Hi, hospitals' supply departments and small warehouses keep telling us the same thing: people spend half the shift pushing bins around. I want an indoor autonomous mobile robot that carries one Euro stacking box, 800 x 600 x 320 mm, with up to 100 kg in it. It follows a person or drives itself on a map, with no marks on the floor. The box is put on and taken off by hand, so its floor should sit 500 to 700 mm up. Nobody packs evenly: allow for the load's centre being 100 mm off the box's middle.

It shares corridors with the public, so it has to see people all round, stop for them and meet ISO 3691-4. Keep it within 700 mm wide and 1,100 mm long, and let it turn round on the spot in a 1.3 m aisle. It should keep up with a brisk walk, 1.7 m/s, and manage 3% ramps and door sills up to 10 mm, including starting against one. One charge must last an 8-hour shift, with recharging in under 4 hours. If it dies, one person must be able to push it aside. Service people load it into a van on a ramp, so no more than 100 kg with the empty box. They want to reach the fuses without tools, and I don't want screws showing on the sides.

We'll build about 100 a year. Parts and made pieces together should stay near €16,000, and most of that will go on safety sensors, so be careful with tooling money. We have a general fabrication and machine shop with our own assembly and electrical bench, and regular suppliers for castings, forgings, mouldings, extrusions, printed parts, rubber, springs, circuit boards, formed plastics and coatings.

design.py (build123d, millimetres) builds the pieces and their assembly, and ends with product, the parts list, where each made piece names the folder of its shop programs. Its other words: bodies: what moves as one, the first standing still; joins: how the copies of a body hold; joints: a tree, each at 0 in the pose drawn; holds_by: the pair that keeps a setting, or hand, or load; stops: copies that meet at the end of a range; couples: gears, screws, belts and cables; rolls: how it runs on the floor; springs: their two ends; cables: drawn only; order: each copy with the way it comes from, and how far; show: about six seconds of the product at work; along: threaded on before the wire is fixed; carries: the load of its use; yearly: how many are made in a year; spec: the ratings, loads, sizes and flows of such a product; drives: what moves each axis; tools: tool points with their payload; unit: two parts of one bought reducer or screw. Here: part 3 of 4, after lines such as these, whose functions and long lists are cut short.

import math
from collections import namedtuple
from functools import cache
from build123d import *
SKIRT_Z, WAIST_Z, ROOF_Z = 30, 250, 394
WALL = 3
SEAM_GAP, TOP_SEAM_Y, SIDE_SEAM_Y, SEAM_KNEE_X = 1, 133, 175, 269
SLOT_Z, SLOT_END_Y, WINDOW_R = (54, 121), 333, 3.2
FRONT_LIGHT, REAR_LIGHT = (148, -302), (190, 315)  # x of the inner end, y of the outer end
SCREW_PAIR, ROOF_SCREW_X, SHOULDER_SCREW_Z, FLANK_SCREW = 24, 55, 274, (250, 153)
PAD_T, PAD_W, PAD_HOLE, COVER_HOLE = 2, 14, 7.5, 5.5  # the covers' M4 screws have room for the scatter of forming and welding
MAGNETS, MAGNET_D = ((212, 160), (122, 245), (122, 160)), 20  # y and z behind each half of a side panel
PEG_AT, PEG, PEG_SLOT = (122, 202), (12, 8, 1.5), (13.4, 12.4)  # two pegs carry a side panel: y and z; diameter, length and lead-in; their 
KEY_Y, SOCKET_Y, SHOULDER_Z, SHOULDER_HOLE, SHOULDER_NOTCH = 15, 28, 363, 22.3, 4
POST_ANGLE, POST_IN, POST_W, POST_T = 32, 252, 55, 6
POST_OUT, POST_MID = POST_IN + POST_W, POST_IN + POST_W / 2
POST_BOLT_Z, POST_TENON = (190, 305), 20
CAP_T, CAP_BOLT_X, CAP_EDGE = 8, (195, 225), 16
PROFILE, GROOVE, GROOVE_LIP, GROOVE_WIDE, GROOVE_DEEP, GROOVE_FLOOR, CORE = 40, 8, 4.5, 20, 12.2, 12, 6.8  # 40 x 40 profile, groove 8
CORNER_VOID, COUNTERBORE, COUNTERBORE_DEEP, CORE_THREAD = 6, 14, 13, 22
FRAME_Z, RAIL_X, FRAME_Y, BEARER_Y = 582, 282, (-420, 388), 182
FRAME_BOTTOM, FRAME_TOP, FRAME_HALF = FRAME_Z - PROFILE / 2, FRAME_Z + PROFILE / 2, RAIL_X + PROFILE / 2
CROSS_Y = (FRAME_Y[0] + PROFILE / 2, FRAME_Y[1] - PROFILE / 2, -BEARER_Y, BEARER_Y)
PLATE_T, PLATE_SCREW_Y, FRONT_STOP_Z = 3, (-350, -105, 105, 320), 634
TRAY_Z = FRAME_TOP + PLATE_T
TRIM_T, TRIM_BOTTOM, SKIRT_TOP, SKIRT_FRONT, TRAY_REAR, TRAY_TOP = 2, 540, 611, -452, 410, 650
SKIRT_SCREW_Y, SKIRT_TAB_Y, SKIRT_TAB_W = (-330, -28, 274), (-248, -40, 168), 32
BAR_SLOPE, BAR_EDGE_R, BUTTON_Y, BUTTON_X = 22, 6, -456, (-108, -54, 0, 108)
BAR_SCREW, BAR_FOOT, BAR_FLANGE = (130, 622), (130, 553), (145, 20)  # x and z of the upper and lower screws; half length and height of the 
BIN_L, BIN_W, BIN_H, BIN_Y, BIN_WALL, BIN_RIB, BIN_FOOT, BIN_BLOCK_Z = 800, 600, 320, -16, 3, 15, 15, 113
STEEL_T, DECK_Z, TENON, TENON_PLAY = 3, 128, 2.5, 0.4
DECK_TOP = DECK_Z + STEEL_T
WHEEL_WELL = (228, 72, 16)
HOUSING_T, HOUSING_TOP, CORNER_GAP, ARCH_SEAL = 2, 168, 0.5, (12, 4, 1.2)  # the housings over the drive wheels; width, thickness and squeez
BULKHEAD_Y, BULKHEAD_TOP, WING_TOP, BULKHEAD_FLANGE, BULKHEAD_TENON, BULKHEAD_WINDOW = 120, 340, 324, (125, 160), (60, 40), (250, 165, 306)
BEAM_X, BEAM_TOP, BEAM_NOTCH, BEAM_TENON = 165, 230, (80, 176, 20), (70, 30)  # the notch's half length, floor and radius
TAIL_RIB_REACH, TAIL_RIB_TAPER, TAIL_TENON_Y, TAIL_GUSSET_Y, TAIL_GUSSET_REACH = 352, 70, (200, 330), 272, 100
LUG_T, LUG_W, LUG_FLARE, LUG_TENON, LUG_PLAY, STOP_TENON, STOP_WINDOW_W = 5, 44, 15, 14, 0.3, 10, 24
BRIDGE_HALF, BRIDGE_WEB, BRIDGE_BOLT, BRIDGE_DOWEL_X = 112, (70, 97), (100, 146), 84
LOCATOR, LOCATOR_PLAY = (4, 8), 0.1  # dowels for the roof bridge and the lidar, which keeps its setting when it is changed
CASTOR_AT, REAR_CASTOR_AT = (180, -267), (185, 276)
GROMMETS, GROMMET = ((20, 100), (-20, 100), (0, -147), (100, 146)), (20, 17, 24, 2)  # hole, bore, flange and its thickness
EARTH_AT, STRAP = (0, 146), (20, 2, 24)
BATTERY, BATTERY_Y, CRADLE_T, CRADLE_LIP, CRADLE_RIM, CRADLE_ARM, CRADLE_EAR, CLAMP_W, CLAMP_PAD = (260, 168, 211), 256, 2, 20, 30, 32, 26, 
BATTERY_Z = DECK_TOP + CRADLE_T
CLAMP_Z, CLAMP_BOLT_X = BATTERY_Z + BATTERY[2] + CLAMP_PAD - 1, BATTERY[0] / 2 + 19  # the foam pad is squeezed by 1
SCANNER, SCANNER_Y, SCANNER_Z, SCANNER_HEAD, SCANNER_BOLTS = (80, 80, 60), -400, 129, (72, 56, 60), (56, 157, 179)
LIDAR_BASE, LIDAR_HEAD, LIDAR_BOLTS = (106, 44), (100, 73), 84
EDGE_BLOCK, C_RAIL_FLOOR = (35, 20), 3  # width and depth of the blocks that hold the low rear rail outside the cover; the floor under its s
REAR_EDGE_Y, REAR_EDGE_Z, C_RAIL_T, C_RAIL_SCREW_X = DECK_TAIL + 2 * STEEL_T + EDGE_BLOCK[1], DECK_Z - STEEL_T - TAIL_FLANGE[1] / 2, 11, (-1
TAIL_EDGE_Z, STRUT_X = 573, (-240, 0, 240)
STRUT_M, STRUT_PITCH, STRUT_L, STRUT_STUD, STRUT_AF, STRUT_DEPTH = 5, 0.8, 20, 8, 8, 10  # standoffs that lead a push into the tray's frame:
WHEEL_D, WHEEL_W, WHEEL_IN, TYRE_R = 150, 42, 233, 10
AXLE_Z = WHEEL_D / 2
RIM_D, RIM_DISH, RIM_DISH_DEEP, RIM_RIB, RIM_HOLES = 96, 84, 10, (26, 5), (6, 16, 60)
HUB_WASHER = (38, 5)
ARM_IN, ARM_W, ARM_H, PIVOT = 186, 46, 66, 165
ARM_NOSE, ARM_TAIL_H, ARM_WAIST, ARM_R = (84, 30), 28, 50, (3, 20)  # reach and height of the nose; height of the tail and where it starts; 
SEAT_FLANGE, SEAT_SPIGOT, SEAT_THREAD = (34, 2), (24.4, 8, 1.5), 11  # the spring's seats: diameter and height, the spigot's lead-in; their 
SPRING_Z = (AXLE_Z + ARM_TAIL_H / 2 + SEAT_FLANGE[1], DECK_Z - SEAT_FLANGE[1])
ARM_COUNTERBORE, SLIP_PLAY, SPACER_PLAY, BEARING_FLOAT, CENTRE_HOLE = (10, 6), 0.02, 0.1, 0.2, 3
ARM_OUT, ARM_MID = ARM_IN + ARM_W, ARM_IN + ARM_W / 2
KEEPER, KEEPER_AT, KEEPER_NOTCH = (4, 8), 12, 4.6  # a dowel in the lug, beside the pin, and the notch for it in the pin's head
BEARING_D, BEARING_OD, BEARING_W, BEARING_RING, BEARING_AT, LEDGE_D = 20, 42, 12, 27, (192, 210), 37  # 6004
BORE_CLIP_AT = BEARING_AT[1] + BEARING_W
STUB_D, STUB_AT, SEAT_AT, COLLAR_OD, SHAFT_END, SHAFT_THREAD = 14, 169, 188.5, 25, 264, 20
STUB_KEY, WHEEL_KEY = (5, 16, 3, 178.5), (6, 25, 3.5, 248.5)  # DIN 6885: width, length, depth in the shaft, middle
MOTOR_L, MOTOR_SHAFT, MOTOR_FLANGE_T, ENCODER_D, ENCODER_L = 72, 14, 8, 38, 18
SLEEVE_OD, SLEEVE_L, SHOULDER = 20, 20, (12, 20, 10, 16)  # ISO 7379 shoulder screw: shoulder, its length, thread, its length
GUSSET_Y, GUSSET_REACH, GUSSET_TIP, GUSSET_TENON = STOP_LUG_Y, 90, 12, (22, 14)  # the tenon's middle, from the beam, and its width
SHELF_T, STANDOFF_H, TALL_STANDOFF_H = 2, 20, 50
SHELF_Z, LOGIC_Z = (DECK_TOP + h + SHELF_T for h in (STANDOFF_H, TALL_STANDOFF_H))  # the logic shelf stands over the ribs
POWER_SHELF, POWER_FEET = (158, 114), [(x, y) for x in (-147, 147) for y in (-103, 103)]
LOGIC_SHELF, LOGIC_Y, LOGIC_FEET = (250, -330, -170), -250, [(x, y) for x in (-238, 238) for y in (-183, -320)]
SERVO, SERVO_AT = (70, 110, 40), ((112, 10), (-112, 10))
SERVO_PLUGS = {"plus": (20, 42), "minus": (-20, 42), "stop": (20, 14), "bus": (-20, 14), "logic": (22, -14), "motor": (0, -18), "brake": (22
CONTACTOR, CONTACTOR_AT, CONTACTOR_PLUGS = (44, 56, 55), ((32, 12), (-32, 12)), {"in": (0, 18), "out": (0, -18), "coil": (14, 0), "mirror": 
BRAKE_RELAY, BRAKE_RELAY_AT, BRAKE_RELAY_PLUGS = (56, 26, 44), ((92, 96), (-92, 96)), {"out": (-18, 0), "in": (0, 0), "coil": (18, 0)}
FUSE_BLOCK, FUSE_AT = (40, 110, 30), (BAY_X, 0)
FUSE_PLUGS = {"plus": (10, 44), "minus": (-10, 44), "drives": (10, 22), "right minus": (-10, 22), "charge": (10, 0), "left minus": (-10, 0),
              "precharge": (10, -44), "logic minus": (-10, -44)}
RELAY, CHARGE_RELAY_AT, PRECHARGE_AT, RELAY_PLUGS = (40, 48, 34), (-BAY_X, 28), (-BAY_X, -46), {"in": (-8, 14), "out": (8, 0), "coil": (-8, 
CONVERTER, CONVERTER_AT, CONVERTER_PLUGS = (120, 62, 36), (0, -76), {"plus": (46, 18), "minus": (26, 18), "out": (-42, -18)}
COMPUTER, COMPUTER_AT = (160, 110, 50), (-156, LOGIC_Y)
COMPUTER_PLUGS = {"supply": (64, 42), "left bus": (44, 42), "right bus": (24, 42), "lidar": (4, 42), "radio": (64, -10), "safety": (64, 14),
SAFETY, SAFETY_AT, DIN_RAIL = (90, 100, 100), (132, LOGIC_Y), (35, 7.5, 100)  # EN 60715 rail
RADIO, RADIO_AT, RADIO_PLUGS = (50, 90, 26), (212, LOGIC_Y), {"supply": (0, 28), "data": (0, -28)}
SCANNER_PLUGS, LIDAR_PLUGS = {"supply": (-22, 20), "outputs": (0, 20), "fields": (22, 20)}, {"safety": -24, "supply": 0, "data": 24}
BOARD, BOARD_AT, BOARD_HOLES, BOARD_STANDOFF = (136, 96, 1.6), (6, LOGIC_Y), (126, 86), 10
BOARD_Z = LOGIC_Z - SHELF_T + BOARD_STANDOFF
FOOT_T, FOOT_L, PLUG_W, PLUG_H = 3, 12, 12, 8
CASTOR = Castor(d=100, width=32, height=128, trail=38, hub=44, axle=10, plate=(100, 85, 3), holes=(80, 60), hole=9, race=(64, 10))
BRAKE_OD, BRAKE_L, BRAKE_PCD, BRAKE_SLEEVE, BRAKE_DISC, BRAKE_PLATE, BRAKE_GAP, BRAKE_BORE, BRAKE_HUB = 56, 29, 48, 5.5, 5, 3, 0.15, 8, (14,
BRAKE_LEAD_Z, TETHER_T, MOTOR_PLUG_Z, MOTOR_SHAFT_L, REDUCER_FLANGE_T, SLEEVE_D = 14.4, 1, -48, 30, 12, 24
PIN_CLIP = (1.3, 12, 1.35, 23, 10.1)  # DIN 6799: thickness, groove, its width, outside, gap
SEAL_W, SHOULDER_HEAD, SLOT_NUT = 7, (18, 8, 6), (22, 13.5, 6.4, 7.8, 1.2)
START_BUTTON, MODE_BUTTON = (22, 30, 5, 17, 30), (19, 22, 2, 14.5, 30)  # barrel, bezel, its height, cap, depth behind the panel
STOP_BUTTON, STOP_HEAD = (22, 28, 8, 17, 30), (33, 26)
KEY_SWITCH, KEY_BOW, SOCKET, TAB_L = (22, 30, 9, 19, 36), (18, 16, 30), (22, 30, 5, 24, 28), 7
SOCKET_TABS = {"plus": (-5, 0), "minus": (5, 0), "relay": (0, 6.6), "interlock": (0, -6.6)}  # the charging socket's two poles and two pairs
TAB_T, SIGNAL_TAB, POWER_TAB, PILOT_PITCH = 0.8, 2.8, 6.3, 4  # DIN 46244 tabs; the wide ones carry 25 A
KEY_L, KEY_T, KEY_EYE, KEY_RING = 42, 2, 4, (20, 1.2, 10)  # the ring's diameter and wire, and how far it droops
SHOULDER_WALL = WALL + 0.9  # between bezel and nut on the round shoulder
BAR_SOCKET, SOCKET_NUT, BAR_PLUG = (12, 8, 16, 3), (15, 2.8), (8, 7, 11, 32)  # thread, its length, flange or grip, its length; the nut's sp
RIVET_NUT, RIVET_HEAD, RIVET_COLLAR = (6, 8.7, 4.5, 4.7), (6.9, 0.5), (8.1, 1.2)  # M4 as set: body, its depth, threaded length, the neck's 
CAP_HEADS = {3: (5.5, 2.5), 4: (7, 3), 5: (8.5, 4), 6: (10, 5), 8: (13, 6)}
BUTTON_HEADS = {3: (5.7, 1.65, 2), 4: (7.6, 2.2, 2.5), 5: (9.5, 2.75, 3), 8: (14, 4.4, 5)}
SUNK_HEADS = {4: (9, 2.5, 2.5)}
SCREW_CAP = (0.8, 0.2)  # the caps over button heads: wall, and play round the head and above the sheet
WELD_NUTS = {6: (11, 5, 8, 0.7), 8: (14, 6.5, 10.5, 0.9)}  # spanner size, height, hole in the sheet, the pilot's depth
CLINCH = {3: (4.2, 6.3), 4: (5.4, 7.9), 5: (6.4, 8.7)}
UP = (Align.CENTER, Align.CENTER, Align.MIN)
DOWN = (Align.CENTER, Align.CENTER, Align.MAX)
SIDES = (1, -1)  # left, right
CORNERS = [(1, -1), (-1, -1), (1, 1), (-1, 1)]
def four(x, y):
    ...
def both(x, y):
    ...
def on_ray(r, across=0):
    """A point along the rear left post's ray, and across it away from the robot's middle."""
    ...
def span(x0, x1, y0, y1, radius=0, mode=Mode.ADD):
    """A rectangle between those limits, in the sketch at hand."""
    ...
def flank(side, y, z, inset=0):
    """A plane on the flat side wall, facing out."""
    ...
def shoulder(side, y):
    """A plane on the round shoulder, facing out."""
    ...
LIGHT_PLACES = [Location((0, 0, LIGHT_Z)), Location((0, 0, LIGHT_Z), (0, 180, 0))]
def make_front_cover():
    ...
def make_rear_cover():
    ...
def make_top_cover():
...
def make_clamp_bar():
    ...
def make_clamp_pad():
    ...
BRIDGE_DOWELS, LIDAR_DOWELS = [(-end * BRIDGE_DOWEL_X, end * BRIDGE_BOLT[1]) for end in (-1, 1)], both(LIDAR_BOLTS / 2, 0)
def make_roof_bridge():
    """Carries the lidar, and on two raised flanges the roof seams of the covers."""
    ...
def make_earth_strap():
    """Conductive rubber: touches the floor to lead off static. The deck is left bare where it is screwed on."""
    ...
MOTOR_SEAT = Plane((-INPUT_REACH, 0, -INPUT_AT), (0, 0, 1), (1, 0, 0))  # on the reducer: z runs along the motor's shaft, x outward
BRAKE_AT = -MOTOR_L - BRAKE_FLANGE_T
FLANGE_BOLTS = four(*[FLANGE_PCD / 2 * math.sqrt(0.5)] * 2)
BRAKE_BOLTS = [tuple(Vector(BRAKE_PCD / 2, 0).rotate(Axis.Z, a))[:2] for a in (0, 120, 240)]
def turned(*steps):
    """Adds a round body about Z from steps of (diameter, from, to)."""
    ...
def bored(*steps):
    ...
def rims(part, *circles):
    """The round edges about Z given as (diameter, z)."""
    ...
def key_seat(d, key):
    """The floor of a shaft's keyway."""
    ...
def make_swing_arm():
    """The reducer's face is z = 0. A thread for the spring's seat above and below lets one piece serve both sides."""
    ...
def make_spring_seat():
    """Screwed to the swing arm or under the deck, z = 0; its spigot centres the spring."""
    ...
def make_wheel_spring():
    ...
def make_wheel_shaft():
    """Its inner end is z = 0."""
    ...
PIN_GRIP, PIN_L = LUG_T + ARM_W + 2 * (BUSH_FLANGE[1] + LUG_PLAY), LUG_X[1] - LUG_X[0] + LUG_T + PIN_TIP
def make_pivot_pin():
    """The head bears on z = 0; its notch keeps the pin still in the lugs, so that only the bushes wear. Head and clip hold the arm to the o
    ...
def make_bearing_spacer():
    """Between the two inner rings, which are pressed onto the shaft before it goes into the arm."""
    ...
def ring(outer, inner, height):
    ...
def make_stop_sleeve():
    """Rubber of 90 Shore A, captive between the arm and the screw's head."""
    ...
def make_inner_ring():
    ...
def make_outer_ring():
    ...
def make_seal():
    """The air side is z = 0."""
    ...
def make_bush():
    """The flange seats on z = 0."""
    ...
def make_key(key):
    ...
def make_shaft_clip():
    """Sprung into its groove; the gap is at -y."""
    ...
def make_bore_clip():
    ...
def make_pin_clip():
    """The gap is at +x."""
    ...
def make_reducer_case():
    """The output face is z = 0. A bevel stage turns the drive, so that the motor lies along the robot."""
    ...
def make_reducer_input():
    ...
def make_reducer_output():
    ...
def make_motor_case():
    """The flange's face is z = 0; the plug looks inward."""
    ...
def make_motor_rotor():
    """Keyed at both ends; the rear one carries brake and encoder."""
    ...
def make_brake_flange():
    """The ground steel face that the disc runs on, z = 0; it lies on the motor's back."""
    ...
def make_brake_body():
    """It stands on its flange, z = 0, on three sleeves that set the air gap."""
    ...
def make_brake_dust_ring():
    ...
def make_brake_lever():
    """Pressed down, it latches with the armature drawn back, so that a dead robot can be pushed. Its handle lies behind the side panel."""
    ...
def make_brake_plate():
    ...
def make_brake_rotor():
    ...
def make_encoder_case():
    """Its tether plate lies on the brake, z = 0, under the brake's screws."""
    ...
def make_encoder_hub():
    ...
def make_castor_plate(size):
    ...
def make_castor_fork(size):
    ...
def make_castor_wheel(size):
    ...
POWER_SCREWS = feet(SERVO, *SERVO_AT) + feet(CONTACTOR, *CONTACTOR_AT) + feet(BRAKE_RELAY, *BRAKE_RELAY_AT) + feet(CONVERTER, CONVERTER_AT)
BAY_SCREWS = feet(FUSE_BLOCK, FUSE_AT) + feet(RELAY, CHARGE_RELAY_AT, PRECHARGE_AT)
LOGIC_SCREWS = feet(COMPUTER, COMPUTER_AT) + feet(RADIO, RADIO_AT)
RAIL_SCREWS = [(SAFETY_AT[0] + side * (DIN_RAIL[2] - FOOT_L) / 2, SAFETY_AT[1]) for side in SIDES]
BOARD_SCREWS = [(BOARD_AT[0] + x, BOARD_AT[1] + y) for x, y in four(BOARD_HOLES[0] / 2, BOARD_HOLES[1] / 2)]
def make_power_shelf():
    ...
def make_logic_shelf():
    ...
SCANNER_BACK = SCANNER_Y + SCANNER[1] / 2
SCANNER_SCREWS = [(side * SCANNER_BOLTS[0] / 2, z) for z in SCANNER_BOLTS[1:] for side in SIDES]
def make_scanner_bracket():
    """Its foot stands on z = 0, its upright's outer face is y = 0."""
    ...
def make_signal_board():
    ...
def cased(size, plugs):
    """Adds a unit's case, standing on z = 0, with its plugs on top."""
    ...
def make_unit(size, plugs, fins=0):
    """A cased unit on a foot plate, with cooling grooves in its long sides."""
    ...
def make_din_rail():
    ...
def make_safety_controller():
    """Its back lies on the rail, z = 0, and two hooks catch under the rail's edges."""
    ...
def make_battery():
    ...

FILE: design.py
def make_scanner():
    """Head down: the window's cone hangs from z = 0."""
    top, bottom, height = SCANNER_HEAD
    with BuildPart() as scanner:
        cased(SCANNER, SCANNER_PLUGS)
        Cone(bottom / 2, top / 2, height, align=DOWN)
        fillet(scanner.edges().sort_by(Axis.Z)[0], 4)
        with Locations(*[Plane((x, SCANNER[1] / 2, z - SCANNER_Z), z_dir=(0, 1, 0)) for x, z in SCANNER_SCREWS]):
            Hole(2.5, 10)  # M5
    return scanner.part


def make_lidar():
    (side, base), (d, head) = LIDAR_BASE, LIDAR_HEAD
    with BuildPart() as lidar:
        with BuildSketch():
            RectangleRounded(side, side, 10)
        extrude(amount=base)
        turned((d, base, base + head - 40), (d - 4, base, base + head - 10), (d, base + head - 10, base + head))  # display, window, lid
        fillet(lidar.edges().sort_by(Axis.Z)[-1], 4)
        with Locations(*[Plane((side / 2, y, base / 2), z_dir=(1, 0, 0)) for y in LIDAR_PLUGS.values()]):
            Cylinder(PLUG_W / 2, PLUG_H, align=UP)
        with Locations(*four(LIDAR_BOLTS / 2, LIDAR_BOLTS / 2)):
            Cylinder(2.5, 10, align=UP, mode=Mode.SUBTRACT)  # M5
        with Locations(*LIDAR_DOWELS):
            Cylinder((LOCATOR[0] + LOCATOR_PLAY) / 2, LOCATOR[1], align=UP, mode=Mode.SUBTRACT)
    return lidar.part


def make_grommet():
    """A nylon bush that snaps into the deck."""
    hole, bore, d, t = GROMMET
    with BuildPart() as grommet:
        turned((d, 0, t), (hole - 0.1, -STEEL_T, 0))
        with Locations((0, 0, -STEEL_T)):
            Cone(hole / 2 - 0.5, hole / 2 + 0.4, 2 * t, align=DOWN)
        bored((bore, -STEEL_T - 2 * t, t))
        fillet(rims(grommet, (bore, t)), t / 2)
    return grommet.part


def make_panel_body(sizes, lug=False, tabs=None):
    """A button, switch or socket: its bezel seats on z = 0, and barrel and terminals pass through the panel. tabs: x, y and width of each, if not three in a row."""
    barrel, bezel, height, cap, depth = sizes
    with BuildPart() as body:
        turned((bezel, 0, height), (barrel, -16, 0), (barrel - 2, -depth, 0))
        chamfer(body.edges().sort_by(Axis.Z)[-1], 0.8)
        bored((cap + 0.2, height - 2, height))
        if lug:
            with Locations((SHOULDER_HOLE / 2, 0)):
                Cylinder(SHOULDER_NOTCH / 2 - 0.1, WALL - 0.5, align=DOWN)
        for x, y, width in tabs or [(k * barrel / 4, 0, SIGNAL_TAB) for k in (-1, 0, 1)]:
            with Locations((x, y, -depth)):
                Box(TAB_T, width, TAB_L, align=DOWN)
    return body.part


def make_charging_socket_body():
    poles = [(*SOCKET_TABS[pole], POWER_TAB) for pole in ("plus", "minus")]
    pilots = [(side * PILOT_PITCH / 2, SOCKET_TABS[pair][1], SIGNAL_TAB) for pair in ("relay", "interlock") for side in SIDES]
    return make_panel_body(SOCKET, lug=True, tabs=poles + pilots)


def make_panel_cap(sizes, proud=0.3):
    with BuildPart() as cap:
        turned((sizes[3], sizes[2] - 2, sizes[2] + proud))
        fillet(cap.edges().sort_by(Axis.Z)[-1], 0.25 + proud / 4)
    return cap.part


def make_panel_nut(sizes, wall=WALL):
    with BuildPart() as nut:
        with BuildSketch(Plane.XY.offset(-wall)):
            RegularPolygon(sizes[0] / 2 + 1.5, 6, major_radius=False)
            Circle(sizes[0] / 2, mode=Mode.SUBTRACT)
        extrude(amount=-3)
    return nut.part


def make_stop_head():
    (d, height), collar = STOP_HEAD, STOP_BUTTON[2]
    with BuildPart() as head:
        turned((STOP_BUTTON[3], collar - 2, collar + 3), (d - 3, collar + 3, collar + height), (d, collar + height - 10, collar + height))
        fillet(head.edges().sort_by(Axis.Z)[-1], 3)
    return head.part


def key_outline(length):
    """About its eye; the blade points to -y."""
    width, height, _ = KEY_BOW
    with BuildSketch() as outline:
        span(-width / 2, width / 2, KEY_EYE - height, KEY_EYE, 6)
        span(-3.5, 3.5, KEY_EYE - length, 0, 1.5)
        Circle(KEY_EYE / 2, mode=Mode.SUBTRACT)
    return outline.sketch


def make_key_lock():
    """The lock's cylinder with the key in it."""
    top = KEY_BOW[2]
    with BuildPart() as lock:
        add(make_panel_cap(KEY_SWITCH, 1))
        extrude(Plane.YZ.shift_origin((0, 0, top - KEY_EYE)) * key_outline(top - KEY_SWITCH[2] + 1), amount=KEY_T / 2, both=True)
    return lock.part


def make_key_ring():
    with BuildPart() as ring:
        Torus(KEY_RING[0] / 2, KEY_RING[1] / 2)
    return ring.part


def make_spare_key():
    with BuildPart() as key:
        extrude(key_outline(KEY_L), amount=KEY_T / 2, both=True)
    return key.part


# ---------------------------------------------------------------- fasteners: the bearing face is z = 0


def hexagon(across, z0, z1, mode=Mode.ADD, turn=0):
    with BuildSketch(Plane.XY.offset(z0), mode=Mode.PRIVATE) as outline:
        RegularPolygon(across / 2, 6, major_radius=False, rotation=turn)
    extrude(outline.sketch, amount=z1 - z0, mode=mode)


@cache
def make_cap_screw(d, length):
    head, key = CAP_HEADS[d]
    with BuildPart() as screw:
        turned((head, 0, d), (d, -length, 0))
        chamfer(rims(screw, (head, d), (d, -length)), d / 10)
        hexagon(key, 0.45 * d, d, Mode.SUBTRACT)
    return screw.part


@cache
def make_button_screw(d, length):
    head, height, key = BUTTON_HEADS[d]
    with BuildPart() as screw:
        with BuildSketch(Plane.XZ):
            with BuildLine():
                Polyline((head / 2, 0.15 * height), (head / 2, 0), (d / 2, 0), (d / 2, d / 10 - length), (0.4 * d, -length), (0, -length), (0, height), (0.62 * key, height))
                RadiusArc((0.62 * key, height), (head / 2, 0.15 * height), 0.6 * head)
            make_face()
        revolve(axis=Axis.Z)
        hexagon(key, 0.4 * height, height, Mode.SUBTRACT)
    return screw.part


@cache
def make_screw_cap(d):
    """Pressed into a button screw's socket, it hides the head."""
    (head, height, key), (wall, play) = BUTTON_HEADS[d], SCREW_CAP
    outer = head + 2 * (play + wall)
    with BuildPart() as cap:
        turned((outer, play, height + wall))
        fillet(rims(cap, (outer, height + wall)), wall)
        bored((head + 2 * play, 0, height))
        hexagon(key, 0.45 * height, height)
    return cap.part


def make_sunk_screw(d, length):
    """The head's top is z = 0."""
    head, height, key = SUNK_HEADS[d]
    with BuildPart() as screw:
        Cone(d / 2, head / 2, height, align=DOWN)
        turned((d, -length, -height))
        chamfer(rims(screw, (d, -length)), d / 10)
        hexagon(key, -0.7 * height, 0, Mode.SUBTRACT)
    return screw.part


def make_shoulder_screw():
    (d, length, thread, thread_l), (head, height, key) = SHOULDER, SHOULDER_HEAD
    with BuildPart() as screw:
        turned((head, length, length + height), (d, 0, length), (thread - 2, -3, 0), (thread, -thread_l, -3))
        chamfer(rims(screw, (head, length + height), (thread, -thread_l)), 0.8)
        hexagon(key, length + 3, length + height, Mode.SUBTRACT)
    return screw.part


@cache
def make_weld_nut(d):
    across, height, hole, pilot = WELD_NUTS[d]
    with BuildPart() as nut:
        hexagon(across, 0, height)
        turned((hole - 0.2, -pilot, 0))
        bored((d, -pilot, height))
    return nut.part


def make_washer():
    return ring(10, 5.3, 1)


@cache
def make_clinch_nut(d):
    with BuildPart() as nut:
        turned((CLINCH[d][1], 0, 2), (CLINCH[d][0], -0.9, 0))
        bored((d, -0.9, 2))
    return nut.part


def make_board_standoff():
    return ring(CLINCH[3][0], 3, BOARD_STANDOFF)


def make_shelf_standoff(height):
    with BuildPart() as standoff:
        hexagon(8, 0, height, turn=30)
        bored((5, 0, STANDOFF_H / 2), (5, height - STANDOFF_H / 2, height))
    return standoff.part


def make_edge_strut():
    """Its stud holds the tail edge's rail to the tail cover, and its far end bears on the tray's frame."""
    with BuildPart() as standoff:
        Cylinder(0.59 * STRUT_AF, STRUT_L, align=UP)
        chamfer(standoff.edges().filter_by(GeomType.CIRCLE), 0.08 * STRUT_AF)  # turned ends, which cut the hexagon's corners
        with BuildSketch():
            RegularPolygon(STRUT_AF / 2, 6, major_radius=False, rotation=30)
        extrude(amount=STRUT_L, mode=Mode.INTERSECT)
        with Locations((0, 0, STRUT_L)):
            Cylinder(STRUT_M / 2, STRUT_DEPTH, align=DOWN, mode=Mode.SUBTRACT)  # female thread, at its major diameter
        Cylinder(STRUT_M / 2 - 0.65 * STRUT_PITCH, 1.5 * STRUT_PITCH, align=DOWN)  # undercut
        with Locations((0, 0, -1.5 * STRUT_PITCH)):
            Cylinder(STRUT_M / 2, STRUT_STUD - 1.5 * STRUT_PITCH, align=DOWN)  # stud
        chamfer(standoff.edges().group_by(Axis.Z)[0], 0.6 * STRUT_PITCH)
    return standoff.part

def make_rivet_nut():
    """As set: its neck has folded to a collar behind the sheet."""
    body, depth, threaded, neck = RIVET_NUT
    with BuildPart() as nut:
        turned((RIVET_HEAD[0], 0, RIVET_HEAD[1]), (body, -depth, 0), (RIVET_COLLAR[0], -STEEL_T - RIVET_COLLAR[1], -STEEL_T))
        chamfer(rims(nut, (body, -depth)), 0.4)
        bored((4, -depth, 0), (neck, threaded - depth, RIVET_HEAD[1]))
    return nut.part


def make_bar_socket():
    """Its flange seats on z = 0."""
    d, length, flange, t = BAR_SOCKET
    with BuildPart() as socket:
        turned((d, -length, 0), (flange, 0, t))
        bored((BAR_PLUG[0], t - BAR_PLUG[1] - 1, t))
    return socket.part


def make_bar_plug():
    d, length, grip, long = BAR_PLUG
    with BuildPart() as plug:
        turned((d, -length, 0), (grip, 0, long))
        fillet(rims(plug, (grip, long)), 2.5)
    return plug.part


def make_bar_socket_nut():
    with BuildPart() as nut:
        hexagon(SOCKET_NUT[0], 0, SOCKET_NUT[1])
        bored((BAR_SOCKET[0], 0, SOCKET_NUT[1]))
    return nut.part


def make_slot_nut():
    """Its shoulders bear under the groove's lips, z = 0; a sprung ball keeps its place."""
    length, width, t, neck, rib = SLOT_NUT
    with BuildPart() as nut:
        with BuildSketch(Plane.YZ.offset(-8)):
            Polygon((-width / 2, 0), (-width / 2, 2.4 - t), (2.4 - width / 2, -t), (width / 2 - 2.4, -t), (width / 2, 2.4 - t), (width / 2, 0), align=None)
            span(-neck / 2, neck / 2, 0, rib)
        extrude(amount=length)
        with Locations((length - 10.4, 0, GROOVE_LIP - GROOVE_DEEP + 1.75)):
            Sphere(1.75)
        Hole(2.5)
    return nut.part


def make_dowel(d, length):
    with BuildPart() as dowel:
        turned((d, 0, length))
        chamfer(dowel.edges().filter_by(GeomType.CIRCLE), d / 10)
    return dowel.part


def make_magnet():
    with BuildPart() as magnet:
        turned((MAGNET_D, 0, PAD_T))
    return magnet.part


# ---------------------------------------------------------------- where each copy goes; left before right, front before rear

FLIP = Rot(180, 0, 0)
UNITS = [Plane((0, 0, AXLE_Z), (0, 1, 0), (side, 0, 0)).location for side in SIDES]
POSTS = [Plane((sx * on_ray(POST_MID).X, sy * on_ray(POST_MID).Y, DECK_TOP), (-sy * on_ray(1).X, -sx * on_ray(1).Y, 0), (sx * on_ray(0, 1).X, sy * on_ray(0, 1).Y, 0)).location for sx, sy in CORNERS]
MOTORS = [unit * Pos(0, 0, ARM_IN) * MOTOR_SEAT.location for unit in UNITS]
LUGS = [Plane((side * x, PIVOT, AXLE_Z), (0, side, 0), (side, 0, 0)).location for side in SIDES for x in LUG_X]
OUTER_LUGS = LUGS[1::2]
RIBS = [Plane((side * RIB_X, 0, DECK_TOP), (0, 1, 0), (1, 0, 0)).location for side in SIDES]
CASTORS = [Location((x, y, CASTOR.height), (0, 0, -90)) for x, y in CASTOR_PLACES]
REAR_EDGE_AT = Plane((0, REAR_EDGE_Y, REAR_EDGE_Z), (1, 0, 0), (0, 1, 0)).location
TAIL_EDGE_AT = Plane((0, TRAY_REAR, TAIL_EDGE_Z), (1, 0, 0), (0, 1, 0)).location
PANELS = [flank(side, 0, AXLE_Z).location for side in SIDES]
CROSS_MEMBERS = [Pos(0, y, FRAME_Z) for y in CROSS_Y]
RAILS = [Plane((side * RAIL_X, FRAME_MID, FRAME_Z), (0, 1, 0), (side, 0, 0)).location for side in SIDES]
BUTTONS = [bar_face(x).location for x in BUTTON_X]
KEY_AT, SOCKET_AT = shoulder(1, KEY_Y).location, shoulder(-1, SOCKET_Y).location
RING_PLANE = Plane((KEY_AT * Pos(0, 0, KEY_BOW[2] - KEY_EYE)).position).rotated((0, KEY_RING[2], 0))  # from the key's eye outward
RING_PLAY = (KEY_EYE - KEY_RING[1]) / 2 - 0.1
SHELF_UNDER, LOGIC_UNDER, LIDAR_Z, SAFETY_Z = SHELF_Z - SHELF_T, LOGIC_Z - SHELF_T, BULKHEAD_TOP + STEEL_T, LOGIC_Z + DIN_RAIL[1]
CLAMP_BOLTS = [(side * CLAMP_BOLT_X, BATTERY_Y) for side in SIDES]
PLATE_SCREWS = [Location((side * RAIL_X, y, FRAME_TOP), (0, 0, 90)) for side in SIDES for y in PLATE_SCREW_Y]
SKIRT_SCREWS = [Plane((side * FRAME_HALF, y, FRAME_Z), (0, 1, 0), (side, 0, 0)).location for side in SIDES for y in SKIRT_SCREW_Y]
TABS = [Plane((side * FRAME_HALF, y, z), (0, 1, 0), (side, 0, 0)).location for side in SIDES for y, z in TAB_SCREWS]
BAR_BOLTS = [bar_back(side * BAR_SCREW[0], BAR_SCREW[1]).location for side in SIDES]
BAR_FEET = [bar_back(side * BAR_FOOT[0], BAR_FOOT[1]).location for side in SIDES]
BAR_TOPS = [bar_face(*at).location for at in BAR_TOP_HOLES]
EDGE_SOCKET_AT, BAR_SOCKET_AT = ([bar_back(*at).location] for at in BAR_SOCKETS)
COVER_FIXINGS = [plane.location for plane in COVER_SCREWS]
POST_BOLTS = [post * Pos(0, z - DECK_TOP) for post in POSTS for z in POST_BOLT_Z]


def on_axle(*stations, flip=False, around=((0, 0),)):
    return [unit * Pos(x, y, z) * (FLIP if flip else Pos()) for unit in UNITS for z in stations for x, y in around]


def on_motor(z, flip=False, around=((0, 0),)):
    return [motor * Pos(x, y, z) * (FLIP if flip else Pos()) for motor in MOTORS for x, y in around]


def level(points, z, flip=False):
    return [Pos(x, y, z) * (FLIP if flip else Pos()) for x, y in points]


def along(places, z, flip=False):
    return [place * Pos(0, 0, z) * (FLIP if flip else Pos()) for place in places]


HERE = [Pos()]
SPRING_SEATS = level(SPRING_AT, AXLE_Z + ARM_TAIL_H / 2) + level(SPRING_AT, DECK_Z, True)  # on the arms, then under the deck
PLACES = {
    "Deck": [Pos(0, 0, DECK_Z)],
    "Bulkhead": [Plane((0, end * BULKHEAD_Y, DECK_TOP), (-end, 0, 0), (0, end, 0)).location for end in (-1, 1)],
    "Side beam": [Plane((side * BEAM_X, 0, DECK_TOP), (0, side, 0), (side, 0, 0)).location for side in SIDES],
    "Gusset": [Plane((side * (BEAM_X + STEEL_T), end * GUSSET_Y + side * STEEL_T / 2, DECK_TOP), (side, 0, 0), (0, -side, 0)).location for side in SIDES for end in (-1, 1)],
    "Castor rib": RIBS,
    "Cross rib": [Plane.XZ.shift_origin((0, 0, DECK_TOP)).offset(-CASTOR_AT[1]).location],
    "Tail rib": RIBS,
    "Tail gusset": [Plane((side * (BEAM_X + STEEL_T), TAIL_GUSSET_Y + side * STEEL_T / 2, DECK_TOP), (side, 0, 0), (0, -side, 0)).location for side in SIDES],
    "Wheel housing": [Plane((side * WHEEL_WELL[0], 0, HOUSING_TOP), (side, 0, 0), (0, 0, -1)).location for side in SIDES],
    "Pivot lug": LUGS,
    "Stop lug": [Plane.XZ.shift_origin((side * ARM_MID, 0, AXLE_Z)).offset(GUSSET_Y).location for side in SIDES],
    "Battery cradle": [Pos(0, BATTERY_Y, DECK_TOP)],
    "Grommet": level(GROMMETS, DECK_TOP),
    "Earth strap": level([EARTH_AT], DECK_Z),
    "Strap screw": level([EARTH_AT], DECK_Z - STRAP[1] - 1, True),
    "Strap washer": level([EARTH_AT], DECK_Z - STRAP[1], True),
    "Strap nut": level([EARTH_AT], DECK_TOP),
    # drive units
    "Swing arm": on_axle(ARM_IN),
    "Pivot bush": [unit * place for unit in UNITS for place in (Pos(PIVOT, 0, ARM_IN) * FLIP, Pos(PIVOT, 0, ARM_OUT))],
    "Pivot pin": along(OUTER_LUGS, LUG_T / 2),
    "Keeper dowel": [lug * Pos(-KEEPER_AT, 0, -LUG_T / 2) for lug in OUTER_LUGS],
    "Pin circlip": [lug * Pos(0, 0, LUG_T / 2 - PIN_GRIP - PIN_CLIP[0]) * Rot(0, 0, 90) for lug in OUTER_LUGS],
    "Bearing inner ring": on_axle(*BEARING_AT),
    "Bearing outer ring": on_axle(*BEARING_AT),
    "Bearing spacer": on_axle(BEARING_AT[0] + BEARING_W),
    "Bore circlip": on_axle(BORE_CLIP_AT),
    "Shaft seal": on_axle(ARM_OUT, flip=True),
    "Wheel shaft": on_axle(STUB_AT),
    "Shaft circlip": on_axle(BEARING_AT[0], flip=True),
    "Reducer key": [unit * key_seat(STUB_D, STUB_KEY).location for unit in UNITS],
    "Wheel key": [unit * key_seat(BEARING_D, WHEEL_KEY).location for unit in UNITS],
    "Rim": on_axle(WHEEL_IN),
    "Tyre": on_axle(WHEEL_IN),
    "Hub washer": on_axle(WHEEL_IN + WHEEL_W - RIM_DISH_DEEP),
    **dict.fromkeys(("Hub screw", "Hub cap"), on_axle(WHEEL_IN + WHEEL_W - RIM_DISH_DEEP + HUB_WASHER[1])),
    **{f"Reducer {part}": on_axle(ARM_IN) for part in ("case", "output")},
    "Reducer screw": on_axle(ARM_OUT - ARM_COUNTERBORE[1], around=FLANGE_BOLTS),
    **dict.fromkeys(("Reducer input", "Motor case", "Motor rotor"), MOTORS),
    "Motor screw": on_motor(-MOTOR_FLANGE_T, flip=True, around=FLANGE_BOLTS),
    **{f"Brake {part}": on_motor(BRAKE_AT, flip=True) for part in ("flange", "body", "plate", "rotor", "dust ring", "lever")},
    **{f"Encoder {part}": on_motor(BRAKE_AT - BRAKE_L, flip=True) for part in ("case", "hub")},
    "Brake screw": on_motor(BRAKE_AT - BRAKE_L - TETHER_T, flip=True, around=BRAKE_BOLTS),
    # springs, stops and castors; the castors' plates lie crosswise, so that a driver passes the wheels
    "Wheel spring": level(SPRING_AT, SPRING_Z[0]),
    "Spring seat": SPRING_SEATS,
    "Seat screw": along(SPRING_SEATS, SEAT_SPIGOT[1]),
    "Seat nut": level(SPRING_AT, DECK_TOP),
    **{name: [Plane((x, y, AXLE_Z), z_dir=(0, -1, 0)).location for x, y in both(ARM_MID, -ARM_NOSE[0])] for name in ("Stop screw", "Stop sleeve")},
    "Castor plate": level(CASTOR_PLACES, CASTOR.height),
    "Castor fork": CASTORS,
    "Castor wheel": CASTORS,
    "Castor bolt": level(CASTOR_BOLTS, CASTOR.height - CASTOR.plate[2], True),
    "Castor nut": level(CASTOR_BOLTS, DECK_TOP),
    # sensors
    "Slot lining": [Pos(0, 0, SLOT_Z[0] - TRIM_T)],
    "Lining nut": level(LINING_HOLES, DECK_Z - TRIM_T, True),
    "Lining screw": level(LINING_HOLES[:2], DECK_TOP + SHELF_T) + level(LINING_HOLES[2:], DECK_TOP),
    **dict.fromkeys(("Edge rail", "Front sensitive edge"), [Pos(0, 0, EDGE_Z)]),
    **dict.fromkeys(("Rear edge rail", "Rear sensitive edge"), [REAR_EDGE_AT]),
    "Edge block": [REAR_EDGE_AT * Pos(x, 0, -EDGE_BLOCK[1]) for x in C_RAIL_SCREW_X],
    "Edge screw": [REAR_EDGE_AT * Pos(x, 0, -EDGE_BLOCK[1] - STEEL_T) * FLIP for x in C_RAIL_SCREW_X],
    "Edge rail screw": [REAR_EDGE_AT * Pos(x, 0, C_RAIL_FLOOR) for x in C_RAIL_SCREW_X],
    **dict.fromkeys(("Tail edge rail", "Tail sensitive edge"), [TAIL_EDGE_AT]),
    "Edge strut": [TAIL_EDGE_AT * Pos(x, 0, -TRIM_T) * FLIP for x in STRUT_X],
    "Scanner bracket": [Pos(0, SCANNER_BACK, DECK_TOP)],
    "Safety scanner": [Pos(0, SCANNER_Y, SCANNER_Z)],
    "Scanner screw": [Plane((x, SCANNER_BACK + SHELF_T, z), z_dir=(0, 1, 0)).location for x, z in SCANNER_SCREWS],
    "Roof bridge": [Pos(0, 0, BULKHEAD_TOP)],
    "Bridge screw": level(four(*BRIDGE_BOLT), LIDAR_Z),
    "Bridge nut": level(four(*BRIDGE_BOLT), BULKHEAD_TOP - STEEL_T, True),
    "Bridge dowel": level(BRIDGE_DOWELS, BULKHEAD_TOP - STEEL_T),
    "Lidar": [Pos(0, 0, LIDAR_Z)],
    "Lidar dowel": level(LIDAR_DOWELS, BULKHEAD_TOP),
    "Lidar screw": level(four(LIDAR_BOLTS / 2, LIDAR_BOLTS / 2), BULKHEAD_TOP, True),
    # electrics
    "Shelf standoff": level(POWER_FEET, DECK_TOP),
    "Tall standoff": level(LOGIC_FEET, DECK_TOP),
    "Standoff screw": level(POWER_FEET + LOGIC_FEET, DECK_Z, True),
    "Shelf screw": level(POWER_FEET, SHELF_Z) + level(LOGIC_FEET, LOGIC_Z),
    "Power shelf": [Pos(0, 0, SHELF_UNDER)],
    "Power shelf nut": level(POWER_SCREWS, SHELF_UNDER, True),
    "Power unit screw": level(POWER_SCREWS, SHELF_Z + FOOT_T),
    "Servo drive": level(SERVO_AT, SHELF_Z),
    "Contactor": level(CONTACTOR_AT, SHELF_Z),
    "Brake relay": level(BRAKE_RELAY_AT, SHELF_Z),
    "Converter": level([CONVERTER_AT], SHELF_Z),
    "Fuse block": level([FUSE_AT], DECK_TOP),
    "Charge relay": level([CHARGE_RELAY_AT], DECK_TOP),
    "Precharge module": level([PRECHARGE_AT], DECK_TOP),
    "Bay nut": level(BAY_SCREWS, DECK_Z, True),
    "Bay screw": level(BAY_SCREWS, DECK_TOP + FOOT_T),
    "Logic shelf": [Pos(0, 0, LOGIC_UNDER)],
    "Logic shelf nut": level(LOGIC_SCREWS + RAIL_SCREWS, LOGIC_UNDER, True),
    "Logic unit screw": level(LOGIC_SCREWS, LOGIC_Z + FOOT_T),
    "Computer": level([COMPUTER_AT], LOGIC_Z),
    "Radio": level([RADIO_AT], LOGIC_Z),
    "Mounting rail": level([SAFETY_AT], LOGIC_Z),
    "Rail screw": level(RAIL_SCREWS, LOGIC_Z + 1),
    "Safety controller": level([SAFETY_AT], SAFETY_Z),
    "Board standoff": level(BOARD_SCREWS, LOGIC_UNDER),
    "Signal board": level([BOARD_AT], BOARD_Z),
    "Board screw": level(BOARD_SCREWS, BOARD_Z + BOARD[2]),
    "Battery": [Pos(0, BATTERY_Y, BATTERY_Z)],
    "Clamp bar": [Pos(0, BATTERY_Y, CLAMP_Z)],
    "Clamp pad": [Pos(0, BATTERY_Y, CLAMP_Z)],
    "Clamp screw": level(CLAMP_BOLTS, CLAMP_Z + STEEL_T),
    "Clamp nut": level(CLAMP_BOLTS, CLAMP_Z - CRADLE_T, True),
    # covers
    **dict.fromkeys(("Front cover", "Top cover", "Rear cover"), HERE),
    **dict.fromkeys(("Front lens", "Rear lens", "Front light carrier", "Rear light carrier", "Front light strip", "Rear light strip"), LIGHT_PLACES),
    "Cover screw": COVER_FIXINGS,
    "Cover cap": [place for place in COVER_FIXINGS if place.position.Z < BULKHEAD_TOP],  # on the sides only
    "Flank rivet nut": along([place for place in COVER_FIXINGS if place.position.Z < BULKHEAD_TOP], -WALL - PAD_T),
    "Roof rivet nut": along([place for place in COVER_FIXINGS if place.position.Z > BULKHEAD_TOP], -WALL - PAD_T),
    "Seam pad": [place for sx, sy in CORNERS for place in (Location((sx * ROOF_SCREW_X, sy * TOP_SEAM_Y, ROOF_Z - WALL), (0, 0, 90)), flank(sx, sy * SIDE_SEAM_Y, SHOULDER_SCREW_Z, WALL).location)],
    "Flank pad": [flank(sx, sy * FLANK_SCREW[0], FLANK_SCREW[1], WALL).location for sx, sy in CORNERS],
    "Side panel": PANELS,
    "Arch seal": along(PANELS, -WALL),
    "Panel magnet": [flank(side, end * y, z, WALL + PAD_T).location for side in SIDES for end in SIDES for y, z in MAGNETS],
    "Panel peg": along([flank(side, end * PEG_AT[0], PEG_AT[1]).location for side in SIDES for end in SIDES], -WALL, True),
    **{f"Key switch {part}": [KEY_AT] for part in ("body", "lock", "nut")},
    "Key ring": [RING_PLANE.location * Pos(KEY_RING[0] / 2 + RING_PLAY, 0)],
    "Spare key": [Plane.XZ.location * Pos(Plane.XZ.to_local_coords(RING_PLANE.from_local_coords((KEY_RING[0] + RING_PLAY, 0)) - Vector(0, 0, RING_PLAY)))],
    **{f"Charging socket {part}": [SOCKET_AT] for part in ("body", "cap", "nut")},
    # posts and tray
    "Post": POSTS,
    "Post cap": [Pos(post.position.X, post.position.Y, FRAME_BOTTOM - CAP_T / 2) * Rot(180 * (sy < 0), 180 * (sx < 0), 0) for post, (sx, sy) in zip(POSTS, CORNERS)],
    "Post bolt": along(POST_BOLTS, POST_T / 2 + STEEL_T),
    "Post nut": along(POST_BOLTS, -POST_T / 2, True),
    "Tray rail": RAILS,
    "Tray end": CROSS_MEMBERS[:2],
    "Tray bearer": CROSS_MEMBERS[2:],
    "Frame bolt": [rail * Pos(x, 0, PROFILE / 2 - COUNTERBORE_DEEP) for rail in RAILS for x in RAIL_BOLTS],
    "Tray bolt": [bearer * Pos(x, 0, PROFILE / 2 - COUNTERBORE_DEEP) for bearer in CROSS_MEMBERS[2:] for x in BEARER_BOLTS],
    "Slot nut": along(PLATE_SCREWS + SKIRT_SCREWS, -GROOVE_LIP),
    "Tray plate": [Pos(0, 0, FRAME_TOP)],
    "Plate screw": along(PLATE_SCREWS, PLATE_T),
    **{name: [Plane((side * FRAME_HALF, 0, FRAME_Z), (0, side, 0), (side, 0, 0)).location] for name, side in zip(("Tray skirt", "Right tray skirt"), SIDES)},
    "Skirt screw": along(SKIRT_SCREWS, TRIM_T),
    "Skirt cap": along(SKIRT_SCREWS, TRIM_T),
    "Tail cover": [Plane((0, TRAY_REAR, TRIM_BOTTOM), (1, 0, 0), (0, -1, 0)).location],
    "Bar floor": [Pos(0, 0, TRIM_BOTTOM)],
    "Tab nut": along(TABS, -TRIM_T, True),
    "Tab screw": along(TABS, TRIM_T),
    "Tab cap": along(TABS, TRIM_T),
    "Control bar": HERE,
    "Bar screw": along(BAR_BOLTS, PLATE_T),
    "Bar nut": along(BAR_BOLTS, -WALL - TRIM_T, True),
    "Bar foot screw": BAR_FEET,
    "Bar foot nut": along(BAR_FEET, -WALL - TRIM_T, True),
    "Bar top screw": BAR_TOPS,
    "Bar top nut": along(BAR_TOPS, -WALL - TRIM_T, True),
    "Edge socket": EDGE_SOCKET_AT,
    "Edge socket nut": along(EDGE_SOCKET_AT, -WALL, True),
    "Edge plug": along(EDGE_SOCKET_AT, BAR_SOCKET[3]),
    "Bar socket": BAR_SOCKET_AT,
    "Bar socket nut": along(BAR_SOCKET_AT, -WALL, True),
    "Bar plug": along(BAR_SOCKET_AT, BAR_SOCKET[3]),
    **{f"Start button {part}": BUTTONS[:1] for part in ("body", "cap", "nut")},
    **{f"Mode button {part}": BUTTONS[1:3] for part in ("body", "cap", "nut")},
    **{f"Stop button {part}": BUTTONS[3:] for part in ("body", "head", "nut")},
    "Bin": [Pos(0, BIN_Y, TRAY_Z)],
}

if __name__ == "__main__":
    assembly = Compound(children=[
        *[place * make_deck() for place in PLACES["Deck"]],  # Deck
        *[place * make_bulkhead() for place in PLACES["Bulkhead"]],  # Bulkhead
        *[place * make_side_beam() for place in PLACES["Side beam"]],  # Side beam
        *[place * make_gusset() for place in PLACES["Gusset"]],  # Gusset
        *[place * make_castor_rib() for place in PLACES["Castor rib"]],  # Castor rib
        *[place * make_cross_rib() for place in PLACES["Cross rib"]],  # Cross rib
        *[place * make_tail_rib() for place in PLACES["Tail rib"]],  # Tail rib
        *[place * make_tail_gusset() for place in PLACES["Tail gusset"]],  # Tail gusset
        *[place * make_wheel_housing() for place in PLACES["Wheel housing"]],  # Wheel housing
        *[place * make_pivot_lug() for place in PLACES["Pivot lug"]],  # Pivot lug
        *[place * make_stop_lug() for place in PLACES["Stop lug"]],  # Stop lug
        *[place * make_battery_cradle() for place in PLACES["Battery cradle"]],  # Battery cradle
        *[place * make_grommet() for place in PLACES["Grommet"]],  # Grommet
        *[place * make_earth_strap() for place in PLACES["Earth strap"]],  # Earth strap
        *[place * make_cap_screw(5, 10) for place in PLACES["Strap screw"]],  # Strap screw
        *[place * make_washer() for place in PLACES["Strap washer"]],  # Strap washer
        *[place * make_clinch_nut(5) for place in PLACES["Strap nut"]],  # Strap nut
        *[place * make_swing_arm() for place in PLACES["Swing arm"]],  # Swing arm
        *[place * make_bush() for place in PLACES["Pivot bush"]],  # Pivot bush
        *[place * make_pivot_pin() for place in PLACES["Pivot pin"]],  # Pivot pin
        *[place * make_dowel(*KEEPER) for place in PLACES["Keeper dowel"]],  # Keeper dowel
        *[place * make_pin_clip() for place in PLACES["Pin circlip"]],  # Pin circlip
        *[place * make_inner_ring() for place in PLACES["Bearing inner ring"]],  # Bearing inner ring
        *[place * make_outer_ring() for place in PLACES["Bearing outer ring"]],  # Bearing outer ring
        *[place * make_bearing_spacer() for place in PLACES["Bearing spacer"]],  # Bearing spacer
        *[place * make_bore_clip() for place in PLACES["Bore circlip"]],  # Bore circlip
        *[place * make_seal() for place in PLACES["Shaft seal"]],  # Shaft seal
        *[place * make_wheel_shaft() for place in PLACES["Wheel shaft"]],  # Wheel shaft
        *[place * make_shaft_clip() for place in PLACES["Shaft circlip"]],  # Shaft circlip
        *[place * make_key(STUB_KEY) for place in PLACES["Reducer key"]],  # Reducer key
        *[place * make_key(WHEEL_KEY) for place in PLACES["Wheel key"]],  # Wheel key
        *[place * make_rim() for place in PLACES["Rim"]],  # Rim
        *[place * make_tyre() for place in PLACES["Tyre"]],  # Tyre
        *[place * make_hub_washer() for place in PLACES["Hub washer"]],  # Hub washer
        *[place * make_button_screw(8, 20) for place in PLACES["Hub screw"]],  # Hub screw
        *[place * make_screw_cap(8) for place in PLACES["Hub cap"]],  # Hub cap
        *[place * make_reducer_case() for place in PLACES["Reducer case"]],  # Reducer case
        *[place * make_reducer_input() for place in PLACES["Reducer input"]],  # Reducer input
        *[place * make_reducer_output() for place in PLACES["Reducer output"]],  # Reducer output
        *[place * make_cap_screw(5, 50) for place in PLACES["Reducer screw"]],  # Reducer screw
        *[place * make_motor_case() for place in PLACES["Motor case"]],  # Motor case
        *[place * make_motor_rotor() for place in PLACES["Motor rotor"]],  # Motor rotor
        *[place * make_cap_screw(5, 16) for place in PLACES["Motor screw"]],  # Motor screw
        *[place * make_brake_flange() for place in PLACES["Brake flange"]],  # Brake flange
        *[place * make_brake_body() for place in PLACES["Brake body"]],  # Brake body
        *[place * make_brake_plate() for place in PLACES["Brake plate"]],  # Brake plate
        *[place * make_brake_rotor() for place in PLACES["Brake rotor"]],  # Brake rotor
        *[place * make_brake_dust_ring() for place in PLACES["Brake dust ring"]],  # Brake dust ring
        *[place * make_brake_lever() for place in PLACES["Brake lever"]],  # Brake lever
        *[place * make_encoder_case() for place in PLACES["Encoder case"]],  # Encoder case
        *[place * make_encoder_hub() for place in PLACES["Encoder hub"]],  # Encoder hub
        *[place * make_cap_screw(3, 40) for place in PLACES["Brake screw"]],  # Brake screw
        *[place * make_wheel_spring() for place in PLACES["Wheel spring"]],  # Wheel spring
        *[place * make_spring_seat() for place in PLACES["Spring seat"]],  # Spring seat
        *[place * make_cap_screw(5, 16) for place in PLACES["Seat screw"]],  # Seat screw
        *[place * make_clinch_nut(5) for place in PLACES["Seat nut"]],  # Seat nut
        *[place * make_shoulder_screw() for place in PLACES["Stop screw"]],  # Stop screw
        *[place * make_stop_sleeve() for place in PLACES["Stop sleeve"]],  # Stop sleeve
        *[place * make_castor_plate(CASTOR) for place in PLACES["Castor plate"]],  # Castor plate
        *[place * make_castor_fork(CASTOR) for place in PLACES["Castor fork"]],  # Castor fork
        *[place * make_castor_wheel(CASTOR) for place in PLACES["Castor wheel"]],  # Castor wheel
        *[place * make_cap_screw(8, 16) for place in PLACES["Castor bolt"]],  # Castor bolt
        *[place * make_weld_nut(8) for place in PLACES["Castor nut"]],  # Castor nut
        *[place * make_slot_lining() for place in PLACES["Slot lining"]],  # Slot lining
        *[place * make_clinch_nut(5) for place in PLACES["Lining nut"]],  # Lining nut
        *[place * make_cap_screw(5, 10) for place in PLACES["Lining screw"]],  # Lining screw

        *[place * make_edge_rail() for place in PLACES["Edge rail"]],  # Edge rail
        *[place * make_front_sensitive_edge() for place in PLACES["Front sensitive edge"]],  # Front sensitive edge
        *[place * make_rear_sensitive_edge() for place in PLACES["Rear sensitive edge"]],  # Rear sensitive edge
        *[place * make_rear_edge_rail() for place in PLACES["Rear edge rail"]],  # Rear edge rail
        *[place * make_edge_block() for place in PLACES["Edge block"]],  # Edge block
        *[place * make_cap_screw(5, 10) for place in PLACES["Edge screw"]],  # Edge screw
        *[place * make_cap_screw(5, 10) for place in PLACES["Edge rail screw"]],  # Edge rail screw
        *[place * make_tail_sensitive_edge() for place in PLACES["Tail sensitive edge"]],  # Tail sensitive edge
        *[place * make_tail_edge_rail() for place in PLACES["Tail edge rail"]],  # Tail edge rail
        *[place * make_edge_strut() for place in PLACES["Edge strut"]],  # Edge strut
        *[place * make_scanner_bracket() for place in PLACES["Scanner bracket"]],  # Scanner bracket
        *[place * make_scanner() for place in PLACES["Safety scanner"]],  # Safety scanner
        *[place * make_cap_screw(5, 10) for place in PLACES["Scanner screw"]],  # Scanner screw
        *[place * make_roof_bridge() for place in PLACES["Roof bridge"]],  # Roof bridge
        *[place * make_cap_screw(6, 16) for place in PLACES["Bridge screw"]],  # Bridge screw
        *[place * make_weld_nut(6) for place in PLACES["Bridge nut"]],  # Bridge nut
        *[place * make_dowel(*LOCATOR) for place in PLACES["Bridge dowel"]],  # Bridge dowel
        *[place * make_lidar() for place in PLACES["Lidar"]],  # Lidar
        *[place * make_dowel(*LOCATOR) for place in PLACES["Lidar dowel"]],  # Lidar dowel
        *[place * make_cap_screw(5, 10) for place in PLACES["Lidar screw"]],  # Lidar screw
        *[place * make_shelf_standoff(STANDOFF_H) for place in PLACES["Shelf standoff"]],  # Shelf standoff
        *[place * make_shelf_standoff(TALL_STANDOFF_H) for place in PLACES["Tall standoff"]],  # Tall standoff
        *[place * make_cap_screw(5, 10) for place in PLACES["Standoff screw"]],  # Standoff screw
        *[place * make_button_screw(5, 8) for place in PLACES["Shelf screw"]],  # Shelf screw
        *[place * make_power_shelf() for place in PLACES["Power shelf"]],  # Power shelf
        *[place * make_clinch_nut(4) for place in PLACES["Power shelf nut"]],  # Power shelf nut
        *[place * make_button_screw(4, 8) for place in PLACES["Power unit screw"]],  # Power unit screw
        *[place * make_unit(SERVO, SERVO_PLUGS, fins=5) for place in PLACES["Servo drive"]],  # Servo drive
        *[place * make_unit(CONTACTOR, CONTACTOR_PLUGS) for place in PLACES["Contactor"]],  # Contactor
        *[place * make_unit(BRAKE_RELAY, BRAKE_RELAY_PLUGS) for place in PLACES["Brake relay"]],  # Brake relay
        *[place * make_unit(FUSE_BLOCK, FUSE_PLUGS) for place in PLACES["Fuse block"]],  # Fuse block
        *[place * make_unit(RELAY, RELAY_PLUGS) for place in PLACES["Charge relay"]],  # Charge relay
        *[place * make_unit(RELAY, RELAY_PLUGS, fins=4) for place in PLACES["Precharge module"]],  # Precharge module
        *[place * make_clinch_nut(4) for place in PLACES["Bay nut"]],  # Bay nut
        *[place * make_button_screw(4, 10) for place in PLACES["Bay screw"]],  # Bay screw
        *[place * make_unit(CONVERTER, CONVERTER_PLUGS, fins=4) for place in PLACES["Converter"]],  # Converter
        *[place * make_logic_shelf() for place in PLACES["Logic shelf"]],  # Logic shelf
        *[place * make_clinch_nut(4) for place in PLACES["Logic shelf nut"]],  # Logic shelf nut
        *[place * make_button_screw(4, 8) for place in PLACES["Logic unit screw"]],  # Logic unit screw
        *[place * make_unit(COMPUTER, COMPUTER_PLUGS, fins=6) for place in PLACES["Computer"]],  # Computer
        *[place * make_unit(RADIO, RADIO_PLUGS) for place in PLACES["Radio"]],  # Radio
        *[place * make_din_rail() for place in PLACES["Mounting rail"]],  # Mounting rail
        *[place * make_button_screw(4, 8) for place in PLACES["Rail screw"]],  # Rail screw
        *[place * make_safety_controller() for place in PLACES["Safety controller"]],  # Safety controller
        *[place * make_board_standoff() for place in PLACES["Board standoff"]],  # Board standoff
        *[place * make_signal_board() for place in PLACES["Signal board"]],  # Signal board
        *[place * make_button_screw(3, 6) for place in PLACES["Board screw"]],  # Board screw
        *[place * make_battery() for place in PLACES["Battery"]],  # Battery
        *[place * make_clamp_bar() for place in PLACES["Clamp bar"]],  # Clamp bar
        *[place * make_clamp_pad() for place in PLACES["Clamp pad"]],  # Clamp pad
        *[place * make_cap_screw(5, 10) for place in PLACES["Clamp screw"]],  # Clamp screw
        *[place * make_clinch_nut(5) for place in PLACES["Clamp nut"]],  # Clamp nut
        *[place * make_front_cover() for place in PLACES["Front cover"]],  # Front cover
        *[place * make_top_cover() for place in PLACES["Top cover"]],  # Top cover
        *[place * make_rear_cover() for place in PLACES["Rear cover"]],  # Rear cover
        *[place * make_front_lens() for place in PLACES["Front lens"]],  # Front lens
        *[place * make_rear_lens() for place in PLACES["Rear lens"]],  # Rear lens
        *[place * make_front_light_carrier() for place in PLACES["Front light carrier"]],  # Front light carrier
        *[place * make_rear_light_carrier() for place in PLACES["Rear light carrier"]],  # Rear light carrier
        *[place * make_led_strip(FRONT_LIGHT) for place in PLACES["Front light strip"]],  # Front light strip
        *[place * make_led_strip(REAR_LIGHT) for place in PLACES["Rear light strip"]],  # Rear light strip
        *[place * make_button_screw(4, 14) for place in PLACES["Cover screw"]],  # Cover screw
        *[place * make_screw_cap(4) for place in PLACES["Cover cap"]],  # Cover cap
        *[place * make_rivet_nut() for place in PLACES["Flank rivet nut"]],  # Flank rivet nut
        *[place * make_rivet_nut() for place in PLACES["Roof rivet nut"]],  # Roof rivet nut
        *[place * make_seam_pad() for place in PLACES["Seam pad"]],  # Seam pad
        *[place * make_flank_pad() for place in PLACES["Flank pad"]],  # Flank pad
        *[place * make_side_panel() for place in PLACES["Side panel"]],  # Side panel
        *[place * make_arch_seal() for place in PLACES["Arch seal"]],  # Arch seal
        *[place * make_magnet() for place in PLACES["Panel magnet"]],  # Panel magnet
        *[place * make_panel_peg() for place in PLACES["Panel peg"]],  # Panel peg
        *[place * make_panel_body(KEY_SWITCH, lug=True) for place in PLACES["Key switch body"]],  # Key switch body
        *[place * make_key_lock() for place in PLACES["Key switch lock"]],  # Key switch lock
        *[place * make_panel_nut(KEY_SWITCH, SHOULDER_WALL) for place in PLACES["Key switch nut"]],  # Key switch nut
        *[place * make_key_ring() for place in PLACES["Key ring"]],  # Key ring
        *[place * make_spare_key() for place in PLACES["Spare key"]],  # Spare key
        *[place * make_charging_socket_body() for place in PLACES["Charging socket body"]],  # Charging socket body
        *[place * make_panel_cap(SOCKET, 3) for place in PLACES["Charging socket cap"]],  # Charging socket cap
        *[place * make_panel_nut(SOCKET, SHOULDER_WALL) for place in PLACES["Charging socket nut"]],  # Charging socket nut
        *[place * make_post() for place in PLACES["Post"]],  # Post
        *[place * make_post_cap() for place in PLACES["Post cap"]],  # Post cap
        *[place * make_cap_screw(8, 20) for place in PLACES["Post bolt"]],  # Post bolt
        *[place * make_weld_nut(8) for place in PLACES["Post nut"]],  # Post nut
        *[place * make_tray_rail() for place in PLACES["Tray rail"]],  # Tray rail
        *[place * make_tray_end() for place in PLACES["Tray end"]],  # Tray end
        *[place * make_tray_bearer() for place in PLACES["Tray bearer"]],  # Tray bearer
        *[place * make_cap_screw(8, 45) for place in PLACES["Frame bolt"]],  # Frame bolt
        *[place * make_cap_screw(8, 35) for place in PLACES["Tray bolt"]],  # Tray bolt
        *[place * make_slot_nut() for place in PLACES["Slot nut"]],  # Slot nut
        *[place * make_tray_plate() for place in PLACES["Tray plate"]],  # Tray plate
        *[place * make_button_screw(5, 12) for place in PLACES["Plate screw"]],  # Plate screw
        *[place * make_tray_skirt() for place in PLACES["Tray skirt"]],  # Tray skirt
        *[place * make_right_tray_skirt() for place in PLACES["Right tray skirt"]],  # Right tray skirt
        *[place * make_button_screw(5, 12) for place in PLACES["Skirt screw"]],  # Skirt screw
        *[place * make_screw_cap(5) for place in PLACES["Skirt cap"]],  # Skirt cap
        *[place * make_tail_cover() for place in PLACES["Tail cover"]],  # Tail cover
        *[place * make_bar_floor() for place in PLACES["Bar floor"]],  # Bar floor
        *[place * make_clinch_nut(4) for place in PLACES["Tab nut"]],  # Tab nut
        *[place * make_button_screw(4, 8) for place in PLACES["Tab screw"]],  # Tab screw
        *[place * make_screw_cap(4) for place in PLACES["Tab cap"]],  # Tab cap
        *[place * make_control_bar() for place in PLACES["Control bar"]],  # Control bar
        *[place * make_sunk_screw(4, 12) for place in PLACES["Bar screw"]],  # Bar screw
        *[place * make_clinch_nut(4) for place in PLACES["Bar nut"]],  # Bar nut
        *[place * make_button_screw(4, 8) for place in PLACES["Bar foot screw"]],  # Bar foot screw
        *[place * make_clinch_nut(4) for place in PLACES["Bar foot nut"]],  # Bar foot nut
        *[place * make_button_screw(4, 8) for place in PLACES["Bar top screw"]],  # Bar top screw
        *[place * make_clinch_nut(4) for place in PLACES["Bar top nut"]],  # Bar top nut
        *[place * make_bar_socket() for place in PLACES["Edge socket"]],  # Edge socket
        *[place * make_bar_socket_nut() for place in PLACES["Edge socket nut"]],  # Edge socket nut
        *[place * make_bar_plug() for place in PLACES["Edge plug"]],  # Edge plug
        *[place * make_bar_socket() for place in PLACES["Bar socket"]],  # Bar socket
        *[place * make_bar_socket_nut() for place in PLACES["Bar socket nut"]],  # Bar socket nut
        *[place * make_bar_plug() for place in PLACES["Bar plug"]],  # Bar plug
        *[place * make_panel_body(START_BUTTON) for place in PLACES["Start button body"]],  # Start button body
        *[place * make_panel_cap(START_BUTTON) for place in PLACES["Start button cap"]],  # Start button cap
